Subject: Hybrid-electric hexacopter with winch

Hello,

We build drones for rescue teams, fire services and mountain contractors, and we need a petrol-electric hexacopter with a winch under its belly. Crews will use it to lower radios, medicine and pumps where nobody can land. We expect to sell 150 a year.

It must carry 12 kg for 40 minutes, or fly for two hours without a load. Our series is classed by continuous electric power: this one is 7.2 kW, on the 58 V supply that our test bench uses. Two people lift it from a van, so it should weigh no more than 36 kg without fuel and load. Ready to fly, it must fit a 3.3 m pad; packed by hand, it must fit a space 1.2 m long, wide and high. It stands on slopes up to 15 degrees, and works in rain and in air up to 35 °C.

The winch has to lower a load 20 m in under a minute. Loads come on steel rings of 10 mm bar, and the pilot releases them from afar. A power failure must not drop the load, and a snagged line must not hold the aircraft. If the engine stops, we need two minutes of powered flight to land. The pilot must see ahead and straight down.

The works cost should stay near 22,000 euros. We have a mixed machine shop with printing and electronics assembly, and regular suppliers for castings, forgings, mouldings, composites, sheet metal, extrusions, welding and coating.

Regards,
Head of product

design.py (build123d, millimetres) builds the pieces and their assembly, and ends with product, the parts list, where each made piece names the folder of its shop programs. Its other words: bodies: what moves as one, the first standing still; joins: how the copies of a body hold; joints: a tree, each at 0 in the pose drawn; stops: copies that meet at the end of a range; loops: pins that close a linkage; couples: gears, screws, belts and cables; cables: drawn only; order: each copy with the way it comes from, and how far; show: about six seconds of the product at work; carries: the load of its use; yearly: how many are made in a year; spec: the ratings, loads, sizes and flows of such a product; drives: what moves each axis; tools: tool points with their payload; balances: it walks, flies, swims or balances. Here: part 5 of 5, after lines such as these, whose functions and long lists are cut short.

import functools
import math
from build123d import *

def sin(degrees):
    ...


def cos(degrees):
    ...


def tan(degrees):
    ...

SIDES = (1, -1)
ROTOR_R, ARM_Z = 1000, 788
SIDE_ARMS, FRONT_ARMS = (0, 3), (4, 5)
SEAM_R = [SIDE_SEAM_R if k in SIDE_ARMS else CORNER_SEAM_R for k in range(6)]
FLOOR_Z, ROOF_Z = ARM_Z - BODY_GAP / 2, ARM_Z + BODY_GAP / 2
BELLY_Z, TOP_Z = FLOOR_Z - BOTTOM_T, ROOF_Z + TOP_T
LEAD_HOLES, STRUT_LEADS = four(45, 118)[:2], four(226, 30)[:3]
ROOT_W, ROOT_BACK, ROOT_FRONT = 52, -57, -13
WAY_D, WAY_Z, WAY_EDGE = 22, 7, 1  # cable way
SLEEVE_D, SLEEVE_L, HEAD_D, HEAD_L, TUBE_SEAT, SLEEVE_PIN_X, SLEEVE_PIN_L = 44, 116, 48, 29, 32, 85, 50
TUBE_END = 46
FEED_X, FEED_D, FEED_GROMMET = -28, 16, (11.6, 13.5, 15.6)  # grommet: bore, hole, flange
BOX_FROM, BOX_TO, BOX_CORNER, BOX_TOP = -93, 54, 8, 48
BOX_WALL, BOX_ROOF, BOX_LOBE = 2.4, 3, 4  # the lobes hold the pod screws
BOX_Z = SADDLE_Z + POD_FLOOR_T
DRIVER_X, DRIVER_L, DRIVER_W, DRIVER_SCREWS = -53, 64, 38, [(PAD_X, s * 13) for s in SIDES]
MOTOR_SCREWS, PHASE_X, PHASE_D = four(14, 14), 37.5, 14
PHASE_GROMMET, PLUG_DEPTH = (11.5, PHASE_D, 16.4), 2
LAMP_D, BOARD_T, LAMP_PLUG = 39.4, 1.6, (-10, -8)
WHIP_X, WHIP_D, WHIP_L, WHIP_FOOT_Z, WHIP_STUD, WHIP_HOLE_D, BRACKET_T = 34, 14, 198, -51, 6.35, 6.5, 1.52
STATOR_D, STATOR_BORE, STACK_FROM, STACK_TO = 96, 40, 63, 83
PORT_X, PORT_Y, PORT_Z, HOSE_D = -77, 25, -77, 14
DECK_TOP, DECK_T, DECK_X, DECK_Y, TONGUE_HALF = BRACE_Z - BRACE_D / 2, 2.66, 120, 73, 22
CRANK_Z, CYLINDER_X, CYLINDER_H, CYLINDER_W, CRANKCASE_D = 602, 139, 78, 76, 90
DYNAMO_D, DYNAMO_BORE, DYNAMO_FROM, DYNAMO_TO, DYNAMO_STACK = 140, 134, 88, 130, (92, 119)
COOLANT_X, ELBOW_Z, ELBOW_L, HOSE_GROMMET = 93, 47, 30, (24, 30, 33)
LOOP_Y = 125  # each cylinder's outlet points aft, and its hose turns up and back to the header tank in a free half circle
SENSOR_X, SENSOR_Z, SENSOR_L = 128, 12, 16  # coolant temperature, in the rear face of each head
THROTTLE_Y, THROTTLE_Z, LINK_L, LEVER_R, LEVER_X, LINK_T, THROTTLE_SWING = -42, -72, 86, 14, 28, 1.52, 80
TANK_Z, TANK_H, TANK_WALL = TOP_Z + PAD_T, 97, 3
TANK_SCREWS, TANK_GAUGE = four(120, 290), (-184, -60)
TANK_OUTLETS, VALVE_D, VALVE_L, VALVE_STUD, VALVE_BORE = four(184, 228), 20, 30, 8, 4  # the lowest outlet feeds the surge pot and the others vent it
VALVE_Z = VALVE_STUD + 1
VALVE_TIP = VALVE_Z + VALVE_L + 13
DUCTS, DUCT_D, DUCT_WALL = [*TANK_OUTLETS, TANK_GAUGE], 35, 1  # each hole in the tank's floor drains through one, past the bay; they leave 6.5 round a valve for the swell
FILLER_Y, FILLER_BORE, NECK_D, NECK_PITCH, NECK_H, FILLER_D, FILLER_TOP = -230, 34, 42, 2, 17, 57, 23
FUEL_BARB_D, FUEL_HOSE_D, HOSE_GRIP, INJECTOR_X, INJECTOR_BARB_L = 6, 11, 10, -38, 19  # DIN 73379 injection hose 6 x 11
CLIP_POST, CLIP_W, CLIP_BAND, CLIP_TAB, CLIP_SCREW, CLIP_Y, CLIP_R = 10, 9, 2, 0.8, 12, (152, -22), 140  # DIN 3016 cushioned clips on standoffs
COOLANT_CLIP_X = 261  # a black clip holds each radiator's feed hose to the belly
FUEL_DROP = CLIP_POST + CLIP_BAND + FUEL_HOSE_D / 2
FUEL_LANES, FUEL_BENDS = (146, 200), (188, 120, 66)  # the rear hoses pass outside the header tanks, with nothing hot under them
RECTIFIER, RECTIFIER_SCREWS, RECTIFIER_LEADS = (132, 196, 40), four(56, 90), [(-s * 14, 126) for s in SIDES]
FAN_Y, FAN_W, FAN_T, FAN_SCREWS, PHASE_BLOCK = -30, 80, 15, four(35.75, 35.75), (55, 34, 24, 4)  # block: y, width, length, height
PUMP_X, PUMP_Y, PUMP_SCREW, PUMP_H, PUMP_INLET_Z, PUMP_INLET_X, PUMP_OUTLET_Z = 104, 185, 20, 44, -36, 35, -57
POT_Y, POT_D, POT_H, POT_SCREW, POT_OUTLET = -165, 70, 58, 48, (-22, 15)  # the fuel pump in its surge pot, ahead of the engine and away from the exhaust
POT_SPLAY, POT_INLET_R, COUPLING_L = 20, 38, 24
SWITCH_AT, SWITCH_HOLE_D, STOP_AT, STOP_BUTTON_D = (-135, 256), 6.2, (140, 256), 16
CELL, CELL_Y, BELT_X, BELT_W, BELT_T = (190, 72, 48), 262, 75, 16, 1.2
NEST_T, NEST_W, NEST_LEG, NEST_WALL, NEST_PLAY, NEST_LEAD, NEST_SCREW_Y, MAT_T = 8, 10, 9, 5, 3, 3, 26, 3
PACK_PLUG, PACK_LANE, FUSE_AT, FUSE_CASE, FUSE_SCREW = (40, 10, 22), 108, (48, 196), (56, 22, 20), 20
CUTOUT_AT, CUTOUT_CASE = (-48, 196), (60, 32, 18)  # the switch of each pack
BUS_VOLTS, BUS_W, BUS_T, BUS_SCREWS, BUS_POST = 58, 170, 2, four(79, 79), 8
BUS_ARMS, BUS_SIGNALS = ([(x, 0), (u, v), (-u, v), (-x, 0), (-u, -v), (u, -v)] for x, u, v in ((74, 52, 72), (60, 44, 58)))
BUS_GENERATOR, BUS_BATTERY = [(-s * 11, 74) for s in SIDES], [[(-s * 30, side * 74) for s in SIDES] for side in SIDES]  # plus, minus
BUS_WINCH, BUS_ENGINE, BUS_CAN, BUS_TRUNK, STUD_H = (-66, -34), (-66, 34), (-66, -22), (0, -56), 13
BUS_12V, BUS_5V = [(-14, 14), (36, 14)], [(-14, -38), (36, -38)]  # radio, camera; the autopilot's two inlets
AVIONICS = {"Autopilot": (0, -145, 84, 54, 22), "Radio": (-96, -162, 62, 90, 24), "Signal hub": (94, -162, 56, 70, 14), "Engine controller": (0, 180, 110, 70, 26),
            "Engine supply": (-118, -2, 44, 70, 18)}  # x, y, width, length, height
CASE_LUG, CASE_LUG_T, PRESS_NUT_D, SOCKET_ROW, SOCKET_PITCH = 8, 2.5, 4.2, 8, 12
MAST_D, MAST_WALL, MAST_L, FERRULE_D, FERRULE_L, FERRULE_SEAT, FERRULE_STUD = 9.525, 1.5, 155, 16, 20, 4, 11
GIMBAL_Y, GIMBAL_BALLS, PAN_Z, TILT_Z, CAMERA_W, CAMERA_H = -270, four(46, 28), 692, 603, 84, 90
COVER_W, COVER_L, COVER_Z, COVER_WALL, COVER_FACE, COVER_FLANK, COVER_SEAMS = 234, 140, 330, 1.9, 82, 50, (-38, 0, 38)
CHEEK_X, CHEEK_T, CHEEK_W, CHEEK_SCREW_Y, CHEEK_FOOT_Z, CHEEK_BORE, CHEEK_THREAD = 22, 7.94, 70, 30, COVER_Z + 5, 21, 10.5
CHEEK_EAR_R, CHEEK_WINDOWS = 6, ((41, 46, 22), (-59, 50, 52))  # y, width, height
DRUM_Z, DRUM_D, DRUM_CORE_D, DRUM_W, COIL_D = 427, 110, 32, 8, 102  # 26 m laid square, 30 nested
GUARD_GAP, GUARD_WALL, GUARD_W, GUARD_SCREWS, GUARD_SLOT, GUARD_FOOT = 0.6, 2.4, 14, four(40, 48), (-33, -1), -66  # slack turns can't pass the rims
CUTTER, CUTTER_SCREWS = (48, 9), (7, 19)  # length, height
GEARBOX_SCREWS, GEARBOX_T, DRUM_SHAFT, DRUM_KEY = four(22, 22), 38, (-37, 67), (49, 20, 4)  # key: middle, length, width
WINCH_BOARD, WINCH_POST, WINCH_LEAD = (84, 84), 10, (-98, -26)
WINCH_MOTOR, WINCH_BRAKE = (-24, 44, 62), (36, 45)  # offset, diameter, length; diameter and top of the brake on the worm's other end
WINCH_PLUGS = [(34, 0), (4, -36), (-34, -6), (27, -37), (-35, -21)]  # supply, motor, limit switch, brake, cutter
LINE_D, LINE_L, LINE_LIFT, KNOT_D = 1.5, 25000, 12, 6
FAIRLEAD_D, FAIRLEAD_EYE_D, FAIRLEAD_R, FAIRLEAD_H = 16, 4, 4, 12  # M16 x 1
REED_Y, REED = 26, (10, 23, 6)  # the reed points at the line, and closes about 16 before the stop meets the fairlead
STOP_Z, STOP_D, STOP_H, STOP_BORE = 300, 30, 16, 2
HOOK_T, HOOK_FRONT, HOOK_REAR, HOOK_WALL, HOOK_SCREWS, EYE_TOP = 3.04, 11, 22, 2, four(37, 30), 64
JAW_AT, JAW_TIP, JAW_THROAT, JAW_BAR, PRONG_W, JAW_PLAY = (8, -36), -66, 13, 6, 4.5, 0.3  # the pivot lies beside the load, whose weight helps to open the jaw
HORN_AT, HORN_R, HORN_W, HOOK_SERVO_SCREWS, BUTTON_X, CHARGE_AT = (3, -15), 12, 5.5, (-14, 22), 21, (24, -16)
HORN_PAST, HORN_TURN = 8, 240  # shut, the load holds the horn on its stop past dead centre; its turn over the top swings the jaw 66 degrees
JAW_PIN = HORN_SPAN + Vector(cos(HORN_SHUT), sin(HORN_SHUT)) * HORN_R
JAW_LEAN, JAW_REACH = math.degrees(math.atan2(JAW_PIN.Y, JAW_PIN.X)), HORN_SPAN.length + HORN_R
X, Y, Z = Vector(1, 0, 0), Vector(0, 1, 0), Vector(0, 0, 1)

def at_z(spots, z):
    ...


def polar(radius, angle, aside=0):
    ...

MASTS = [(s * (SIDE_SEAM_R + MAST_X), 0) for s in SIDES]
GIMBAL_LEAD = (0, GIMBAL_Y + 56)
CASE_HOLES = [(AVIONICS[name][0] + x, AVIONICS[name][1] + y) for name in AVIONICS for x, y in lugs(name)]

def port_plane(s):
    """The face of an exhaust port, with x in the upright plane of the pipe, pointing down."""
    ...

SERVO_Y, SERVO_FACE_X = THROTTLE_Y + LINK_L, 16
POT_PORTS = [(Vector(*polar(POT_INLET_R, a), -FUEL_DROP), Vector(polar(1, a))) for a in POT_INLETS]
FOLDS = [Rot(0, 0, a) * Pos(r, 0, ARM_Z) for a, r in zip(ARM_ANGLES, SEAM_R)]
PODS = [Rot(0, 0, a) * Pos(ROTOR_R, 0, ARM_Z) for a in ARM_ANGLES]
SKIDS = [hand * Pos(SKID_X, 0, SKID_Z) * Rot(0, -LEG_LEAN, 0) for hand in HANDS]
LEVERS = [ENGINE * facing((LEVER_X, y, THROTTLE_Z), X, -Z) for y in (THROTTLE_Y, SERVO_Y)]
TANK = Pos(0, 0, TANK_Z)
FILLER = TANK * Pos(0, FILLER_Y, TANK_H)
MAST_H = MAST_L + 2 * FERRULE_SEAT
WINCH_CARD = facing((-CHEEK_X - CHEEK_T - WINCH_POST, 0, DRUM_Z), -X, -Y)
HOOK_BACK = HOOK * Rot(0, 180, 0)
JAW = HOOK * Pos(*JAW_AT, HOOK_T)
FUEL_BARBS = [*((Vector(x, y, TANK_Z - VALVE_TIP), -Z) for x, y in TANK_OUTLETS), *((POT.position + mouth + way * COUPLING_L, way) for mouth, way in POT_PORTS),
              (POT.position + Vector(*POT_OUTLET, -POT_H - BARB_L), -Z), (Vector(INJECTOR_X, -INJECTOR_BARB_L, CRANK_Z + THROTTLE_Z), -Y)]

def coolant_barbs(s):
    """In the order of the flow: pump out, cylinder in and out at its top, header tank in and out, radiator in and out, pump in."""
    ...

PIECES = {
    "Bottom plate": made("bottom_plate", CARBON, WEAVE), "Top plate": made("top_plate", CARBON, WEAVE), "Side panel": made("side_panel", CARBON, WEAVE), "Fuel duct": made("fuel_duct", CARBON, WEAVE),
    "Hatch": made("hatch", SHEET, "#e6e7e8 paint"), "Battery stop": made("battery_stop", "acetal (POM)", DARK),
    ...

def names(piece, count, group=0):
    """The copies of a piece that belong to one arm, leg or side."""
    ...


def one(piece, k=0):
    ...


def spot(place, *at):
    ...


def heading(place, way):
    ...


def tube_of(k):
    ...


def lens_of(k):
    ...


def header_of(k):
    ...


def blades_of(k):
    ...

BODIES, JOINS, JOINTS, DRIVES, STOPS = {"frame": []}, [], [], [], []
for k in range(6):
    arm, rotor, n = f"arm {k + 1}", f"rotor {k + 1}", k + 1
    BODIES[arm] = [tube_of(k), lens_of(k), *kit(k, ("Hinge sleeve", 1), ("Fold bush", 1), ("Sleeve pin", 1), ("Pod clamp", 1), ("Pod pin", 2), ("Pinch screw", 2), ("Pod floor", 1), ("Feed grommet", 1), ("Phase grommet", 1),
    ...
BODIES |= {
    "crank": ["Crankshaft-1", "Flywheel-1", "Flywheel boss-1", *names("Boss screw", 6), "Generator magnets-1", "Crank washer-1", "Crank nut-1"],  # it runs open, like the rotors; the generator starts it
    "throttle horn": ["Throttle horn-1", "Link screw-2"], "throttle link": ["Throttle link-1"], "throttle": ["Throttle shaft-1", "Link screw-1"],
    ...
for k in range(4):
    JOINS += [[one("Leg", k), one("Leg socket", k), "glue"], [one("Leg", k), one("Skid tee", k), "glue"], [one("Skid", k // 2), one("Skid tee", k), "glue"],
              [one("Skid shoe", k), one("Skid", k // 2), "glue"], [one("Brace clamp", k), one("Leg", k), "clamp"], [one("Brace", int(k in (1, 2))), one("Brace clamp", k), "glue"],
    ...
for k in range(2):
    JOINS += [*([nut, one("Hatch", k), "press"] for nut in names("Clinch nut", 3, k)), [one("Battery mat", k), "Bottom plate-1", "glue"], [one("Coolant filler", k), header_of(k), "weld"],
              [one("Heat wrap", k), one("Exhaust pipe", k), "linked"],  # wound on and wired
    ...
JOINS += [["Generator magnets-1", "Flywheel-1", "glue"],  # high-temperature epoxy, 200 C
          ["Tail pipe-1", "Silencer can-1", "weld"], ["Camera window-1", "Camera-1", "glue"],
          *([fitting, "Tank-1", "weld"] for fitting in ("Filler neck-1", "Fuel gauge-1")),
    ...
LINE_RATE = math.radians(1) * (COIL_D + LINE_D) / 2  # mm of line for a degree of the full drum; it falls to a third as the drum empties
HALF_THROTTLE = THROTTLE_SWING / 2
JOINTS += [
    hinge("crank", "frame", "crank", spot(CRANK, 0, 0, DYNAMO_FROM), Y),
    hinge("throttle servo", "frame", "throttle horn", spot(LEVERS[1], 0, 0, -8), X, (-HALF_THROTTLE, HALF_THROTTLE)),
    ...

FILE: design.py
DRIVES += [
    {"joint": "crank", "by": ["Engine-1", "Crankshaft-1"], "rated": 10, "peak": 10, "speed": 45000, "brake": False},
    {"joint": "throttle servo", "by": ["Throttle servo-1", "Throttle horn-1"], "rated": 0.3, "peak": 0.8, "speed": 400, "brake": False},
    {"joint": "camera pan", "by": ["Gimbal base-1", "Gimbal yoke-1"], "rated": 0.1, "peak": 0.2, "speed": 90, "brake": False},
    {"joint": "camera tilt", "by": ["Gimbal yoke-1", "Camera-1"], "rated": 0.1, "peak": 0.2, "speed": 90, "brake": False},
    {"joint": "drum", "by": ["Winch gearmotor-1", "Winch output-1"], "rated": 7.5, "peak": 17, "speed": 600, "brake": True},  # 12 kg on the full drum are 6.3 N m; the board limits the current at 1.5 times that
    {"joint": "hook servo", "by": ["Hook servo-1", "Hook horn-1"], "rated": 0.4, "peak": 1.1, "speed": 400, "brake": False}]
LOOPS = [{"between": ["throttle link", "throttle"], "at": spot(LEVERS[0], LEVER_R, 0, 1), "axis": [1, 0, 0]},
         {"between": ["jaw", "hook horn"], "type": "slot", "at": spot(JAW, JAW_PIN.X, JAW_PIN.Y, HOOK_T / 2), "axis": [0, -1, 0], "along": [cos(JAW_LEAN), 0, sin(JAW_LEAN)]}]
STOPS += [{"joint": "hook servo", "at": 0, "between": ["Hook horn-1", "Hook spine-1"]}]


def lead(d, finish, *corners, body="frame", bend=3.3):
    """A cable through corners, each rounded to bend diameters. A body's name among them hands the rest to that body."""
    points = []
    for corner in corners:
        if isinstance(corner, str):
            body = corner
        else:
            points.append((body, Vector(corner)))
    ways = [(b - a).normalized() for (_, a), (_, b) in zip(points, points[1:])]
    through = [(*points[0], ways[0])]
    for (owner, at), before, after in zip(points[1:], ways, ways[1:]):
        back = bend * d * tan(before.get_angle(after) / 2)
        if back < d / 4:
            through.append((owner, at, (before + after).normalized()))
        else:
            through += [(owner, at - before * back, before), (owner, at + after * back, after)]
    through.append((*points[-1], ways[-1]))
    return {"d": d, "finish": finish, "through": [[owner, [round(v, 2) for v in at], [round(v, 3) for v in way]] for owner, at, way in through]}


def pair(d, apart, *corners, body="frame"):
    """A red and a black core side by side."""
    return [lead(d, colour, *(Vector(corner) + Vector(apart) * s * d / 2 for corner in corners), body=body) for s, colour in zip(SIDES, (RED, JACKET))]


def hose(d, finish, start, end, *corners, **more):
    """From one barb to another, pushed on under their clips."""
    first, last = ([tip - way * HOSE_GRIP * k for k in (1, 0.5)] for tip, way in (start, end))
    return lead(d, finish, *first, *corners, *last[::-1], **more)


def socket(name, column, row=0):
    """The floor of a socket in a unit on the deck."""
    x, y, _, length, _ = AVIONICS[name]
    return (x + SOCKET_PITCH * column, y - math.copysign(length / 2 - 5, y), DECK_RUN + SOCKET_ROW * row)


def flank(s, column, out):
    """The floor of a socket in a flank of the engine controller, and the point at x = out in front of it."""
    _, y, width, _, _ = AVIONICS["Engine controller"]
    return [(s * x, y + SOCKET_PITCH * column, DECK_RUN) for x in (width / 2 - 5, out)]


def level(start, *spots):
    """From start through spots at its height."""
    return [start, *at_z(spots, start[2])]


def through_fold(k, y, z):
    """Along an arm from inside the body to the tube's seat in the sleeve. The bow in the body gives the 40 mm that the fold draws out."""
    return [spot(FOLDS[k], -SEAM_R[k] / 2, y + (SLACK if k % 3 == 2 else -SLACK), z), spot(FOLDS[k], ROOT_BACK - 20, y, z), spot(FOLDS[k], -8, y, z), f"arm {k + 1}", spot(FOLDS[k], TUBE_SEAT, y, z)]


def mirrored(s, *corners):
    return [corner if isinstance(corner, str) else (s * corner[0], *corner[1:]) for corner in corners]


RED, BLUE, JACKET, GREY = "#c0281e rubber", "#2a35a8 rubber", "black rubber", "#777b7e rubber"
BUS_Z, DECK_RUN, GAP_RUN, SLACK = FLOOR_Z + BUS_POST + BUS_T, TOP_Z + 6.5, TANK_Z - 2, 72
HOLE_X, HOLE_Y = LEAD_HOLES[0]
STRUT_LEAD_X, STRUT_LEAD_Y = STRUT_LEADS[0]
TERMINAL_Z, COOLANT_RUN = BOX_TOP - BOX_ROOF - 12, BELLY_Z - CLIP_BAND - HOSE_D / 2
# Supply rails
#   58 V, 124 A: generator -> rectifier -> bus board (16 mm2, 180 A studs), with two 14S packs in parallel (8 AWG, each through a 150 A fuse and its switch)
#     A hover takes 108 A at 53 kg and 119 A at 56.6 kg, the most at take-off: 41.0 kg empty with coolant, cables and hoses, 12 kg of payload, and 3.6 kg of fuel for 49 minutes
#     What the hover leaves of the 124 A recharges the packs; more fuel flies with less payload
#     The packs give the peaks, 103 A each, or 165 A with the engine out; alone they fly it for under 3 minutes
#   58 V, 20 A in hover, 55 A peak: bus board -> each speed controller (12 AWG, XT60) -> three phases (10 AWG, 40 A in hover, 84 A peak) -> rotor motor
#     Each has its own PWM line from the autopilot, through the bus board; 12 V from it to the lamp board
#   58 V, 5 A fuse: bus board -> winch board (XT30, with CAN) -> H-bridge with a shunt, pulsed down to 48 V -> gearmotor; an output each for its brake and the line cutter
#     The encoder chip is on that board, the limit switch on its input
#   58 V, 3 A fuse: bus board -> engine supply -> 12 V, 8 A -> engine controller (both ignition coils, injector, crank sensor, throttle servo, three pumps, four tank valves, fuel gauge)
#     It orders the start and reads the generator's current by CAN at the rectifier, which feeds its own fan. The tank valves are open only while the engine is to run
#     It reads a coolant sensor in each head: at 100 C it warns the pilot, and at 105 C the autopilot lands
#   12 V, 1 A, twice: a fused 100 V converter on the bus board each for radio and camera; video and gimbal commands go by a lead between those two
#   5 V, 1 A, twice: a fused 100 V converter on the bus board for each inlet of the autopilot, which feeds two GNSS antennas and the signal hub
#     It is screwed hard to the deck, so nothing rings at the rotors' 27 to 54 Hz; a notch filter follows their speed
#   7.4 V: charge socket -> the hook's own cell -> button -> receiver -> jaw servo
#   Stop: the guarded button has a changeover contact and a three-core lead of its own for each pack switch and for the engine controller
#     Pressed, it leaves rotors, winch and starter dead and the tank valves shut; it stays in while the packs are plugged and the hatches shut
#     A source goes off only when its break contact opens and its make contact closes. A cut or shorted lead switches nothing: it is reported by CAN, and bars the next arming
#     From afar the pilot stops the engine or disarms through radio and autopilot; a lost link cuts nothing, and the aircraft flies home. The ignition switch stops the engine alone
# A grey or black lead that runs alone is a jacketed cable of several cores
CABLES = []
for k in range(6):
    arm, pod, fold = f"arm {k + 1}", PODS[k], FOLDS[k]
    for s, colour in zip(SIDES, (RED, JACKET)):
        pad = Vector(*BUS_ARMS[k], BUS_Z) + Vector(heading(fold, Y)) * s * 3.6
        CABLES.append(lead(4, colour, pad, (pad.X, pad.Y, ARM_Z + WAY_Z), *through_fold(k, s * 2.3, WAY_Z), spot(pod, FEED_X, s * 2.3, WAY_Z), spot(pod, FEED_X, s * 2.3, TERMINAL_Z + PLUG_DEPTH)))
    CABLES += [lead(3, GREY, (*BUS_SIGNALS[k], BUS_Z), (*BUS_SIGNALS[k], ARM_Z + WAY_Z + 4.5), *through_fold(k, 0, WAY_Z + 4.5), spot(pod, FEED_X - 4, 0, WAY_Z + 4.5), spot(pod, FEED_X - 4, 0, TERMINAL_Z + PLUG_DEPTH)),
               *pair(1.4, heading(pod, Y), *(spot(pod, *at) for at in ((FEED_X + 4, 0, TERMINAL_Z + PLUG_DEPTH), (FEED_X + 4, 0, 10), (TUBE_END - 24, LAMP_PLUG[1], -LAMP_PLUG[0]), (TUBE_END, LAMP_PLUG[1], -LAMP_PLUG[0]))), body=arm)]
    CABLES += [lead(5, JACKET, *(spot(pod, *at) for at in ((DRIVER_X + DRIVER_L / 2, 2.2 * y, TERMINAL_Z + 3), (-4, 2.2 * y, BOX_Z + 3), (PHASE_X + x, y, BOX_Z + 3), (PHASE_X + x, y, STACK_FROM - 3))), body=arm)
               for x, y in (polar(2.95, a) for a in (60, 180, 300))]

for k, s, column in zip(SIDE_ARMS, SIDES, (1, -1)):
    arm, radio, pilot = f"arm {k + 1}", socket("Radio", column + 1), socket("Autopilot", 2 * s)
    pump_out, jacket_in, jacket_out, header_in, header_out, hot, cold, pump_in = coolant_barbs(s)
    CABLES += [
        lead(1.8, JACKET, radio, (radio[0], -70 + 8 * s, DECK_RUN), (10 * s - 20, -8, DECK_RUN), (10 * s - 20, -8, ROOF_Z - 8), (s * 90, 0, ROOF_Z - 8), *through_fold(k, 6.5, WAY_Z + 3),
             spot(PODS[k], FEED_X + 20, 6.5, WAY_Z + 3), spot(PODS[k], WHIP_X - 16, 0, WAY_Z + 3), spot(PODS[k], WHIP_X, 0, WAY_Z + 3), spot(PODS[k], WHIP_X, 0, WHIP_FOOT_Z - BRACKET_T + 6)),
        lead(2.5, JACKET, pilot, *mirrored(s, (24, -76, DECK_RUN), (24, -50, DECK_RUN + 9), (26, 0, DECK_RUN + 9), (60, 18, ROOF_Z - 14), (200, 0, ARM_Z + 16), (MASTS[0][0] - 30, 0, ARM_Z + 15), (*MASTS[0], ARM_Z + 15),
                                          (*MASTS[0], TOP_Z + MAST_H + FERRULE_STUD + 1))),
        lead(4, JACKET, *mirrored(s, socket("Engine controller", 3), (36, HOLE_Y + 18, DECK_RUN), (HOLE_X, HOLE_Y, DECK_RUN), (HOLE_X, HOLE_Y, FLOOR_Z + 20), (120, 100, FLOOR_Z + 20),
                                  (STRUT_LEAD_X, STRUT_LEAD_Y, FLOOR_Z + 20), (STRUT_LEAD_X, STRUT_LEAD_Y, BELLY_Z - 30), (180, STRUT_LEAD_Y, CRANK_Z + 24), (CYLINDER_X + 27, 8, CRANK_Z + 24))),
        lead(3, JACKET, *mirrored(s, socket("Engine controller", 2), (24, HOLE_Y + 10, DECK_RUN), (HOLE_X - 4, HOLE_Y - 4, DECK_RUN), (HOLE_X - 4, HOLE_Y - 4, BELLY_Z - 30),
                                  (HOLE_X + 10, PUMP_Y, BELLY_Z - 30), (PUMP_X - 23, PUMP_Y, BELLY_Z - 30))),
        lead(2, GREY, *mirrored(s, *level(socket("Engine controller", 2, 1), (24, HOLE_Y + 4), (HOLE_X, HOLE_Y - 6)), *at_z([(HOLE_X, HOLE_Y - 6), (120, 96), (STRUT_LEAD_X - 4, STRUT_LEAD_Y)], FLOOR_Z + 14),
                                (STRUT_LEAD_X - 4, STRUT_LEAD_Y, BELLY_Z - 28), (178, STRUT_LEAD_Y + 6, CRANK_Z + 36), (150, CYLINDER_W / 2 + 4, CRANK_Z + 28),
                                *((SENSOR_X + x, CYLINDER_W / 2 + SENSOR_L + y, CRANK_Z + SENSOR_Z + x) for x, y in ((12, 12), (0, 12), (0, 0))))),
        # coolant: pump, cylinder, header tank, radiator, and back to the pump
        hose(HOSE_D, BLUE, pump_out, jacket_in, (s * PUMP_X, PUMP_Y, CRANK_Z)),
        hose(HOSE_D, BLUE, jacket_out, header_in, *((s * COOLANT_X, LOOP_Y, tip.Z) for tip, _ in (jacket_out, header_in)), bend=3),
        hose(HOSE_D, BLUE, header_out, hot, *mirrored(s, (COOLANT_CLIP_X - 57, 0, header_out[0].Z), (COOLANT_CLIP_X - 26, 0, COOLANT_RUN), (320, 0, COOLANT_RUN)), arm, hot[0] + hot[1] * HOSE_D),
        hose(HOSE_D, BLUE, pump_in, cold, *mirrored(s, (175, PUMP_Y, pump_in[0].Z), (240, PUMP_Y, COOLANT_RUN - 1), (300, PORT_Y, COOLANT_RUN - 1)), arm, cold[0] + cold[1] * HOSE_D)]
STUD_Z, PLUG_Y, PLUG_Z, FUSE_Z = BUS_Z + STUD_H, CELL_Y + (CELL[1] + PACK_PLUG[1]) / 2, FLOOR_Z + MAT_T + CELL[2] / 2, FLOOR_Z + 12
for colour, stud, hole in zip((RED, JACKET), BUS_GENERATOR, RECTIFIER_LEADS):
    CABLES.append(lead(8, colour, (*stud, STUD_Z), (*hole, STUD_Z), (*hole, BELLY_Z - 28), (hole[0], RECTIFIER[1] / 2, BELLY_Z - 28)))
for side, (plus, minus) in zip(SIDES, BUS_BATTERY):
    plug, fuse, ends = side * PLUG_Y, side * FUSE_AT[1], [FUSE_AT[0] + s * FUSE_CASE[0] / 2 for s in SIDES]
    CABLES += [lead(6.5, RED, (PACK_PLUG[0] / 2, plug, PLUG_Z - 5), (PACK_LANE, plug, PLUG_Z - 5), (PACK_LANE, fuse, FUSE_Z), (ends[0], fuse, FUSE_Z)),
               lead(6.5, RED, (ends[1], fuse, FUSE_Z), (CUTOUT_AT[0] + CUTOUT_CASE[0] / 2, fuse, FUSE_Z)),
               lead(6.5, RED, (plus[0], fuse - side * CUTOUT_CASE[1] / 2, FUSE_Z), (plus[0], side * 160, FUSE_Z), (plus[0], side * 120, STUD_Z), (*plus, STUD_Z)),
               lead(6.5, JACKET, (PACK_PLUG[0] / 2, plug, PLUG_Z + 5), (PACK_LANE, plug, PLUG_Z + 5), (PACK_LANE, side * 170, PLUG_Z + 5), (minus[0], side * 150, STUD_Z), (*minus, STUD_Z))]
CABLES += [lead(8, RED, (x, DYNAMO_STACK[0] - 3, CRANK_Z + 53), (x, PHASE_BLOCK[0], CRANK_Z + 53), (x, PHASE_BLOCK[0], BELLY_Z - RECTIFIER[2] - PHASE_BLOCK[3])) for x in (-9, 0, 9)]


def to_engine(d, column, lane, *end):
    """From the engine controller down behind the cylinders."""
    start = socket("Engine controller", column)
    x, y = 5 * lane - HOLE_X, HOLE_Y + 5
    return lead(d, JACKET, start, (start[0], y + 8, DECK_RUN + 2 * lane), (x, y, DECK_RUN + 2 * lane), (x, y, CRANK_Z + 90), (-29, 66 + 4 * lane, CRANK_Z + 90), *end)


LOW_RUN, FUEL_RUN, ROOF_RUN, FAN_RUN = CRANK_Z + THROTTLE_Z, BELLY_Z - FUEL_DROP, ROOF_Z - 8, BELLY_Z - RECTIFIER[2] - FAN_T / 2
WINCH_FACE, WORM_X, WORM_Y, WINCH_LANE = -CHEEK_X - CHEEK_T - WINCH_POST - BOARD_T, CHEEK_X + CHEEK_T + GEARBOX_T / 2 + 4, WINCH_MOTOR[0], -GUARD_SCREWS[0][0] - CHEEK_EAR_R - 12
LINE_R, LINE_EYE_Z = (COIL_D + LINE_D) / 2, COVER_Z + FAIRLEAD_H - FAIRLEAD_R
LINE_LEAN = math.degrees(math.asin(LINE_R / (DRUM_Z - LINE_EYE_Z)))


def from_card(k, out):
    """A plug of the winch board, and a point in front of it."""
    return [Vector(spot(WINCH_CARD, *WINCH_PLUGS[k], BOARD_T + z)) for z in (0, out)]


def from_button(angle, z):
    """One of the stop button's three leads, up to that height."""
    return [Vector(*STOP_AT, height) + Vector(polar(3.5, angle)) for height in (BELLY_Z + 28, z)]


def to_switch(side, x, y, z):
    """Down from that height to a plug in the lid of a pack's switch."""
    return [(CUTOUT_AT[0] + x, side * (CUTOUT_AT[1] + y), height) for height in (z, FLOOR_Z + CUTOUT_CASE[2])]


REAR_LANE = [*zip((FUEL_LANES[0], *FUEL_LANES), FUEL_BENDS), (FUEL_LANES[1], POT_Y + FUEL_LANES[1] * tan(POT_SPLAY))]
for (x, y), outlet, inlet in zip(TANK_OUTLETS, FUEL_BARBS, FUEL_BARBS[4:]):  # each tank valve: its hose, and its lead through the gap under the tank
    s, coil = math.copysign(1, x), abs(x) - VALVE_D / 2 + 2
    start, run = (flank(s, 2, 110), [(150, y)]) if y > 0 else (flank(s, 0, 125), [(153, 152), (153, y)])
    CABLES += [hose(FUEL_HOSE_D, JACKET, outlet, inlet, (x, y, FUEL_RUN), *mirrored(s, *at_z(REAR_LANE if y > 0 else [], FUEL_RUN))),
               lead(2, JACKET, *start, *mirrored(s, *at_z([*run, (coil, y)], GAP_RUN), (coil, y, TANK_Z - VALVE_Z)))]
CABLES += [
    to_engine(2.5, -1, -1, (-29, 62, CRANK_Z), (-29, 62, LOW_RUN + 5), (-30, 5, LOW_RUN + 5)),
    to_engine(2.5, 0, 0, (-29, 66, CRANK_Z), (-29, 66, LOW_RUN), (-29, SERVO_Y + 10, LOW_RUN - 12), (SERVO_FACE_X - 22, SERVO_Y + 8, LOW_RUN)),
    to_engine(2.5, 1, 1, (-15, 68, CRANK_Z + 45), (-15, 68, CRANK_Z + 18.7)),
    lead(3, GREY, *level(socket("Engine controller", 3, 1), (36, HOLE_Y + 17), (HOLE_X + 4, HOLE_Y + 4)), (HOLE_X + 4, HOLE_Y + 4, BELLY_Z - 20), (HOLE_X + 4, RECTIFIER[1] / 2, BELLY_Z - 20)),
    *pair(1.4, Y, (FAN_W / 2, FAN_Y, FAN_RUN), (54, FAN_Y, FAN_RUN), (54, FAN_Y, BELLY_Z - RECTIFIER[2] + 12)),
    lead(2.5, JACKET, *level(socket("Engine controller", 1, 1), (12, 76)), (12, 76, ROOF_RUN), (12, -150, ROOF_RUN), (0, GIMBAL_LEAD[1] + 2, ROOF_RUN), (0, GIMBAL_LEAD[1] + 2, BELLY_Z - 24), (0, POT_Y - POT_D / 2, BELLY_Z - 24)),
    lead(2.5, RED, *flank(-1, -2, 75), (-75, HOLE_Y - 4, DECK_RUN), (-HOLE_X - 5, HOLE_Y - 3, DECK_RUN), (-HOLE_X - 5, HOLE_Y - 3, ROOF_Z - 10), (SWITCH_AT[0], 190, ROOF_Z - 10),
         (*SWITCH_AT, ROOF_Z - 10), (*SWITCH_AT, BELLY_Z + 18.1)),
    lead(2, GREY, *flank(-1, 1, 125), *at_z([(-158, 159), (-158, TANK_GAUGE[1]), (TANK_GAUGE[0] + 8, TANK_GAUGE[1])], GAP_RUN)),
    hose(FUEL_HOSE_D, JACKET, *FUEL_BARBS[8:], *((x, POT_Y + POT_OUTLET[1], z) for x, z in ((POT_OUTLET[0], CRANK_Z + 40), (INJECTOR_X, LOW_RUN + 50), (INJECTOR_X, LOW_RUN)))),  # 3 bar, away from the exhaust
    # supplies on the deck
    *pair(2.2, (0.7, 0, 0.7), (*BUS_ENGINE, BUS_Z), (*BUS_ENGINE, DECK_RUN + 3), (-90, 58, DECK_RUN + 3), (-118, 58, DECK_RUN), socket("Engine supply", 0)),
    *pair(2.2, X, *level(socket("Engine supply", -1), (-130, 70)), (-12, 104, DECK_RUN + SOCKET_ROW), socket("Engine controller", -1, 1)),
    *pair(1.8, X, (*BUS_12V[0], BUS_Z), (*BUS_12V[0], DECK_RUN + 4), (-90, -70, DECK_RUN + 4), (-120, -82, DECK_RUN), socket("Radio", -2)),
    lead(3, JACKET, (*BUS_12V[1], BUS_Z), (*BUS_12V[1], ROOF_RUN - 8), (14, -110, ROOF_RUN - 8), (2, GIMBAL_LEAD[1] - 1.5, ROOF_RUN - 8), (2, GIMBAL_LEAD[1] - 1.5, BELLY_Z - 20), (2, GIMBAL_Y + 26, BELLY_Z - 20)),
    *(core for plug, inlet in zip(BUS_5V, (socket("Autopilot", -1, 1), socket("Autopilot", 3, 1))) for core in pair(1.8, X, (*plug, BUS_Z), (*plug, inlet[2]), (inlet[0], -100, inlet[2]), inlet)),
    # signals: rotors, hub, radio, camera, engine, winch, both pack switches
    lead(4, GREY, *level(socket("Autopilot", 0, 1), BUS_TRUNK), (*BUS_TRUNK, BUS_Z)),
    lead(3, GREY, *level(socket("Autopilot", 3), (36, -102), (70, -102)), socket("Signal hub", -2)),
    lead(3, GREY, *level(socket("Autopilot", -3, 1), (-36, -100), (-108, -100)), socket("Radio", -1, 1)),
    lead(3, GREY, *level(socket("Radio", 1), (-84, -100), (-68, -70)), (-68, -70, ROOF_RUN - 4), (-20, -130, ROOF_RUN - 4), (-2, GIMBAL_LEAD[1] - 1.5, ROOF_RUN - 4), (-2, GIMBAL_LEAD[1] - 1.5, BELLY_Z - 20),
         (-2, GIMBAL_Y + 26, BELLY_Z - 20)),
    lead(3, GREY, *level(socket("Signal hub", 2), (118, -90), (142, -64), (142, 130)), *flank(1, -1, 110)[::-1]),
    lead(3, GREY, *level(socket("Signal hub", 0), (94, -70)), (20, -22, DECK_RUN + 22), (*BUS_CAN, DECK_RUN + 22), (*BUS_CAN, BUS_Z)),
    lead(1.8, GREY, *level(socket("Signal hub", -1), (82, -78)), (82, -78, ROOF_RUN + 4), *to_switch(-1, 6, -6, ROOF_RUN + 4)),
    lead(1.8, GREY, *level(socket("Signal hub", 1), (106, -30), (78, 0), (78, 50)), (78, 50, ROOF_RUN + 4), *to_switch(1, 6, -6, ROOF_RUN + 4)),
    # stop: from the button to the rear pack's switch, the front pack's, and the engine controller
    lead(2.5, RED, *from_button(150, ROOF_RUN), (125, 204, ROOF_RUN), *to_switch(1, -6, 8, ROOF_RUN)),
    lead(2.5, RED, *from_button(30, ROOF_RUN + 4), *at_z([(143, 185), (100, 60), (100, -165), (30, -204)], ROOF_RUN + 4), *to_switch(-1, -6, 8, ROOF_RUN + 4)),
    lead(2.5, RED, *from_button(270, ROOF_RUN - 4), (135, 190, ROOF_RUN - 4), *((HOLE_X + 5, HOLE_Y - 3, z) for z in (ROOF_RUN - 4, DECK_RUN)), (75, HOLE_Y - 4, DECK_RUN), *flank(1, -2, 75)[::-1]),
    # winch: supply, motor, limit switch, brake, cutter, line; hook
    lead(6, JACKET, (*BUS_WINCH, BUS_Z), (*BUS_WINCH, ARM_Z + 2), (-STRUT_LEAD_X, -STRUT_LEAD_Y, ARM_Z + 2), (-STRUT_LEAD_X, -STRUT_LEAD_Y, BELLY_Z - 35), (-150, -STRUT_LEAD_Y, CRANK_Z - 42),
         (*WINCH_LEAD, DECK_TOP + 40), (*WINCH_LEAD, DRUM_Z), spot(WINCH_CARD, *WINCH_PLUGS[0], BOARD_T)),
    *pair(2.5, Z, *from_card(1, 24), *at_z([(WINCH_FACE - 24, WINCH_LANE), (WORM_X, WINCH_LANE), (WORM_X, WORM_Y - WINCH_MOTOR[1] / 2)], DRUM_Z - 52)),
    lead(2, GREY, *from_card(2, 24), *at_z([(WINCH_FACE - 24, 50), (0, 50), (0, REED_Y + REED[1] / 2)], COVER_Z + COVER_WALL + REED[2] / 2)),
    lead(2.5, JACKET, *from_card(3, 16), (WINCH_FACE - 16, WINCH_LANE, DRUM_Z + WINCH_PLUGS[3][1]), *at_z([(WINCH_FACE - 16, WINCH_LANE), (WORM_X, WINCH_LANE), (WORM_X, WORM_Y - WINCH_BRAKE[0] / 2)], DRUM_Z + 37)),
    lead(2.5, RED, *from_card(4, 16), *at_z([(WINCH_FACE - 16, 13), (-GUARD_W / 2, 13)], DRUM_Z + GUARD_FOOT - CUTTER[1] / 2)),
    lead(LINE_D, "#8b8e90 rubber", (0, -LINE_R * cos(LINE_LEAN), DRUM_Z - LINE_R * sin(LINE_LEAN)), (0, 0, LINE_EYE_Z), (0, 0, COVER_Z - 2), "hook", (0, 0, STOP_Z + STOP_H)),
    *(lead(1.2, colour, *(spot(HOOK_BACK, *at) for at in corners), body="hook") for colour, corners in (
        (RED, [(12, 20, 10), (-8, 20, 10), (-15, 28, 10)]), (RED, [(-BUTTON_X, 24, 10), (-BUTTON_X, 14, 10), (-BUTTON_X, 9, 6)]), (JACKET, [(12, 9, 12), (-17, 9, 12), (-17, 9, 6)]),
        *((colour, [(CHARGE_AT[0] + s, CHARGE_AT[1] + 3, 11), (CHARGE_AT[0] + s, 3, 11)]) for s, colour in zip(SIDES, (RED, JACKET))),
        *((colour, [(-16, 1, z), (-16, -8, z), (-HORN_AT[0] - 6.5, -8, z)]) for colour, z in ((RED, 1.5), (JACKET, 3), (GREY, 4.5)))))]


# ---------------------------------------------------------------- order of assembly
def put(what, way=None, travel=60, **more):
    step = {"put": [what] if isinstance(what, str) else list(what)}
    return step | ({"from": list(way), "travel": travel} if way is not None else {}) | more


def group(name, *steps):
    return {"group": name, "steps": list(steps)}


def arm_steps(k):
    out, aside, n = Vector(heading(FOLDS[k], X)), Vector(heading(FOLDS[k], Y)), k + 1
    lower, upper = ([one(race, 2 * k + j) for race in ("Motor bearing outer", "Motor bearing inner")] for j in range(2))
    extras = ([], [])
    if k in SIDE_ARMS:
        side = SIDE_ARMS.index(k)
        extras = ([*(put(strap, out, 450) for strap in names("Radiator strap", 2, side)), put(one("Radiator", side), -Z), put(names("Radiator screw", 4, side), Z), put(one("Radiator cap", side), Z)],
                  [group(f"antenna {n}", put(one("Antenna bracket", side)), put(one("Whip antenna", side), -Z), put(one("Antenna nut", side), Z)), put(f"@antenna {n}", -aside)])
    return [
        group(f"pod {n}", put(one("Motor base", k)), put(lower, -Z), put(one("Bearing spacer", k), Z), put(upper, Z), put(one("Motor stator", k), Z),
              group(f"bell {n}", put(one("Bell lid", k)), put(one("Motor shaft", k), Z), put(one("Magnet ring", k), -Z)), put(f"@bell {n}", Z),
              put(one("Shaft washer", k), -Z), put(one("Shaft screw", k), -Z),
              put(one("Controller box", k), -Z), put(one("Phase grommet", k), -Z), put(names("Motor screw", 4, k), -Z), put(one("Speed controller", k), -Z), put(names("Driver screw", 2, k), Z, 70)),
        group(f"floor {n}", put(one("Pod floor", k)), put(one("Feed grommet", k), Z)),
        group(f"sleeve {n}", put(one("Hinge sleeve", k)), put(one("Fold bush", k), aside)), put(f"@sleeve {n}", out), put(one("Fold pin", k), aside),
        put(one("Lock collar", k), out, 140), put(tube_of(k), out, 100), put(one("Sleeve pin", k), aside), *extras[0],
        put(one("Pod clamp", k), out, 160), put(names("Pod pin", 2, k), aside, 90), *extras[1], put(names("Pinch screw", 2, k), -aside, 70), put(one("Lamp board", k), out), put(lens_of(k), out),
        put(f"@floor {n}", Z), put(f"@pod {n}", Z), put(names("Pod screw", 4, k), -Z, 80)]  # the leads come up through the floor and are plugged before the box goes on


def propeller_steps(k):
    springs = names("Disc spring", 4, k)
    return [put(pieces, Z) for pieces in (one("Prop hub", k), names("Hub screw", 4, k), springs[::2], springs[1::2], names("Blade shim", 2, k), blades_of(k),
                                          names("Blade washer", 2, k), one("Hub cap", k), names("Pivot screw", 2, k))]


def gear_steps(side):
    down, out, fore = (heading(SKIDS[side], way) for way in (-Z, X, Y))
    legs = (2 * side, 2 * side + 1)
    ends = dict(zip(legs, (Vector(fore), -Vector(fore))))
    return [put(names("Leg", 2, side), down, 760), *(put(one("Gear pin", k), way) for k, way in ends.items()), put(names("Ear screw", 2, side), out),
            group(f"skid {side + 1}", put(one("Skid", side)), *(put(one("Skid tee", k), way, 250) for k, way in ends.items()), put([one("Gear pin", k + 8) for k in legs], out),
                  *(put(one("Skid shoe", k), way, 150) for k, way in ends.items())),
            put(f"@skid {side + 1}", down), *(put(one("Gear pin", k + 4), way) for k, way in ends.items())]


def header_group(k):
    return group(f"header {k + 1}", put(header_of(k)), put(names("Header boss", 2, k), Z), put(names("Pad", 2, k + 2), Z),
                 put(one("Coolant barb", 2 * k), Y), put([one("Coolant barb", 2 * k + 1), one("Coolant filler", k)], X * SIDES[k]), put(one("Coolant cap", k), X * SIDES[k]))


PORT_WAYS = [port_plane(s).z_dir for s in SIDES]
GENERATOR_SET = group(
    "generator set",
    group("exhaust", put("Silencer can-1"), put("Silencer baffle-1", -X), put("Silencer baffle-2", X), put("Silencer end-1", -X), put("Silencer end-2", X), put("Tail pipe-1", Y), put(names("Exhaust pipe", 2), Z),
          *(put(one("Exhaust flange", k), -way) for k, way in enumerate(PORT_WAYS)), put(names("Exhaust stay", 2), Z)),
    group("throttle", put(["Throttle body-1", "Throttle shaft-1"]), put(["Throttle servo-1", "Throttle horn-1"], X), put(names("Servo screw", 2), X), put("Throttle link-1", X), put(names("Link screw", 2), X)),
    group("flywheel", put("Flywheel-1"), put("Generator magnets-1", -Y), put("Flywheel boss-1", Y), put(names("Boss screw", 6), Y)),
    group("rear bearer", put("Bearer-1"), put(names("Stay nut", 2), -Y)),
    put(["Engine-1", "Crankshaft-1"]), put(names("Coolant sensor", 2), Y), put("@rear bearer", Y, 100), put(names("Hose grommet", 2), Y), put(names("Engine screw", 4), Y), put("Bearer-2", -Y), put(names("Engine screw", 4, 1), -Y),
    put("Generator stator-1", Y), put(names("Stator screw", 4), Y), put("@flywheel", Y, 80), put("Crank washer-1", Y), put("Crank nut-1", Y), put("@throttle", -Z), put(names("Throttle screw", 2), -Z, 80),
    put("@exhaust", path=[(0, 3, -1), (0, 0, -120)]), *(put(names("Exhaust screw", 2, k), way, 20) for k, way in enumerate(PORT_WAYS)), put(names("Stay screw", 2), Y),
    put(names("Heat wrap", 2), in_place="wound"),
    *(step for k, (mount, s, side) in enumerate(((0, 1, 1), (2, 1, -1), (3, -1, -1), (1, -1, 1))) for step in (
        group(f"strut {k + 1}", put(one("Strut", k)), put(one("Engine mount", mount), Y * side)), put(f"@strut {k + 1}", X * s, 120))),
    put(names("Mount screw", 2), Y), put(names("Mount screw", 2, 1), -Y))
ORDER = [
    put("Bottom plate-1"), put(names("Trunk grommet", 2) + names("Lead grommet", 5) + ["Small grommet-1"] + names("Gimbal nut", 4) + names("Belly nut", 2), Z),
    put(names("Leg socket", 4) + names("Holder post", 6), -Z), put(names("Socket screw", 16) + names("Standoff screw", 6), Z),
    put(names("Bus post", 4) + names("Post", 6) + names("Battery stop", 4) + names("Pack fuse", 2) + names("Pack switch", 2), Z),
    put(names("Bus screw", 4) + names("Post screw", 6) + names("Stop screw", 8) + names("Fuse screw", 8), -Z),
    group("pot", put("Fuel pump-1"), *(put(one("Fuel coupling", k), way) for k, (_, way) in enumerate(POT_PORTS))), put("@pot", -Z),
    put(["Rectifier-1", *names("Coolant pump", 2)], -Z), put(names("Unit screw", 10), Z), put("Rectifier fan-1", -Z), put(names("Fan screw", 4), -Z),
    put("Ignition switch-1", Z), put("Switch nut-1", -Z), put("Stop button-1", -Z), put("Button nut-1", Z),
    header_group(0), header_group(1), put(["@header 1"], -Z, 80), put(["@header 2"], -Z, 80), put(names("Header screw", 4), Z),
    GENERATOR_SET, put("@generator set", -Z, 260), put(names("Strut screw", 8), Z),
    group("gimbal", put(["Gimbal base-1", "Gimbal yoke-1", "Camera-1"]), put("Camera window-1", -Y)), put("@gimbal", -Z), put(names("Gimbal screw", 4), -Z),
    put("Bus board-1", Z), put(names("Bus screw", 4, 1), Z),
    put(names("Battery mat", 2), Z),
    put(names("Root block", 6), Z, 80), put(names("Root screw", 24), -Z), put(names("Side panel", 4) + names("Fuel duct", len(DUCTS)), Z, 80),
    group("deck", put("Top plate-1"), put(names("Press nut", len(CASE_HOLES)), -Z)), put("@deck", Z), put(names("Deck grommet", 2), Z), put(names("Root screw", 24, 1) + names("Post screw", 6, 1), Z),
    put(names("Pad", 4, 2), Z), put([one(name) for name in AVIONICS], Z), put(names("Case screw", len(CASE_HOLES)), Z),
    put(names("Mast ferrule", 2), Z), put(names("Mast", 2), Z), put(names("Mast ferrule", 2, 1), Z), put(names("GNSS antenna", 2), Z),
    group("winch",
          group("shaft", put("Drum shaft-1"), put("Drum key-1", Y), put("Encoder magnet-1", -X)),
          group("far cheek", put("Cheek-2"), put(["Drum bearing outer-2", "Drum bearing inner-2"], X), put(names("Card spacer", 4), -X), put(names("Spacer screw", 4), X),
                put("Line guard-1", X), put(names("Guard screw", 4), -X), put("Line cutter-1", -Z), put(names("Guard screw", 2, 2), -Z)),
          put("Cheek-1"), put(["Drum bearing outer-1", "Drum bearing inner-1"], -X), put(["Winch gearmotor-1", "Winch output-1"], X), put(names("Gearbox screw", 4), -X),
          put("Drum-1", -X), put("@shaft", X, 140), put("Drum pin-1", Z, 90), put("Winch line-1", in_place="wound"), put("@far cheek", -X), put("Winch board-1", -X), put(names("Card screw", 4), -X),
          put("Deck-1", Z), put(names("Deck screw", 4), Z), put("Gland-1", Z), put("Gland nut-1", -Z)),
    put("@winch", -Z, 100), put(names("Deck screw", 4, 1), -Z),
    put(names("Brace", 2), X, 560), put(names("Brace yoke", 2), X, 320), put(names("Deck screw", 4, 2), -Z), put(names("Brace clamp", 2), X), put(names("Brace clamp", 2, 1), -X),
    *gear_steps(0), *gear_steps(1),
    group("cover", put("Winch cover-1"), put("Fairlead-1", -Z), put("Fairlead nut-1", Z, 170), put("Limit switch-1", Z, 170)), put("@cover", -Z, 170), put(names("Cover screw", 4), -Z),
    group("stop", put("Line stop-1"), put("Stop magnet-1", -Z)), put("@stop", -Z),
    group("hook", put("Hook spine-1"), put(["Hook servo-1", "Hook horn-1"], Y), put(names("Hook servo screw", 2), Y), put("Hook jaw-1", -Y), put("Jaw screw-1", -Y),
          put("Hook receiver-1", Y), put("Hook front-1", -Y),
          group("hook rear", put("Hook rear-1"), put("Charge socket-1", Y), put(["Socket nut-1", "Hook cell-1"], -Y), put("Hook button-1", Z)), put("@hook rear", Y), put(names("Hook screw", 4), Y)),
    put("@hook", -Z), put("Line end-1", in_place="tied"),
    *(step for k in range(6) for step in arm_steps(k)),  # each arm is plugged into the bus board through the open deck
    group("tank", put("Tank-1"), put(names("Tank boss", 4), -Z), put(names("Pad", 4), -Z), put([*names("Outlet boss", 4), "Fuel gauge-1"], -Z, 100), put(names("Fuel valve", 4), -Z),
          put(names("Fuel clip", 4), -Z), put("Filler neck-1", Z)),
    put("@tank", Z, 80), *(put(names(piece, 4), -Z, 100) for piece in ("Tank washer", "Tank screw")),  # its four hoses are clipped on first, and drop through the ducts
    *(put(name, path=[(0, 0, -50), tuple(way * 260)]) for k, s in enumerate(SIDES) for name, way in zip(names("Hose holder", 3, k), (Y, X * s, -Y))), put(names("Holder screw", 6), -Z, 20),
    put(names("Coolant holder", 2), -Z), put(names("Belly screw", 2), -Z, 20),
    put("Battery-1", Y, 120), put("Battery-2", -Y, 120), put(names("Battery strap", 4), in_place="tied"),
    group("cap", put("Filler cap-1"), put("Vent seal-1", Z), put("Vent valve-1", Z), put("Vent nut-1", -Z), put("Cap seal-1", -Z)), put("@cap", Z),
    *(step for k in range(2) for step in (group(f"hatch {k + 1}", put(one("Hatch", k)), put(names("Clinch nut", 3, k), Z)), put(f"@hatch {k + 1}", -Y * SIDES[k]))),
    put(names("Hatch screw", 6), -Z), *(step for k in range(6) for step in propeller_steps(k)),
    put(names("Coolant clip", 16) + names("Fuel clip", 10)[4:], in_place="opened")]


def flying(turns):
    """The crank and all rotors after so many turns of the rotors."""
    return {"crank": 3 * 360 * turns, **{f"rotor {k + 1}": 360 * turns * (-1) ** k for k in range(6)}}


product = {
    "name": "Gasoline-electric hexacopter with belly winch", "yearly": 150, "pieces": PIECES, "bodies": BODIES, "joins": JOINS, "joints": JOINTS, "stops": STOPS, "loops": LOOPS,
    "couples": [{"follows": "hook", "drive": "drum", "ratio": LINE_RATE, "drum": "Drum-1"}],
    "drives": DRIVES, "tools": [{"on": "Hook jaw-1", "at": spot(JAW, -JAW_AT[0], JAW_TIP + JAW_BAR - JAW_AT[1], HOOK_T / 2), "payload_kg": 12}], "balances": True,
    "carries": [{"on": ["Hook jaw-1"], "newtons": 118}], "cables": CABLES, "order": ORDER,
    "show": [{"move": {"throttle servo": -HALF_THROTTLE, "crank": 720}, "seconds": 0.6},
             {"light": True, "seconds": 0.2},
             {"move": {**flying(2), "throttle servo": HALF_THROTTLE, "camera pan": 35, "camera tilt": 20}, "seconds": 1.2, "steady": True},
             {"move": {**flying(6), "drum": 130 / LINE_RATE, "camera pan": 0, "camera tilt": 70}, "seconds": 1.6, "steady": True},
             {"move": {**flying(8), "hook servo": HORN_TURN}, "seconds": 0.8, "steady": True},
             {"move": {**flying(12), "drum": 0, "hook servo": 0, "camera tilt": 0, "throttle servo": 0}, "seconds": 1.6, "steady": True}],
    "spec": {"grams": 36000, "volts": BUS_VOLTS, "watts": 7200,
             "flows": [{"of": "gasoline", "bar": 0, "in": spot(FILLER, 0, 0, NECK_H / 2), "out": spot(TANK, *outlet, 3 - VALVE_TIP), "bore": 3.5} for outlet in TANK_OUTLETS]}}
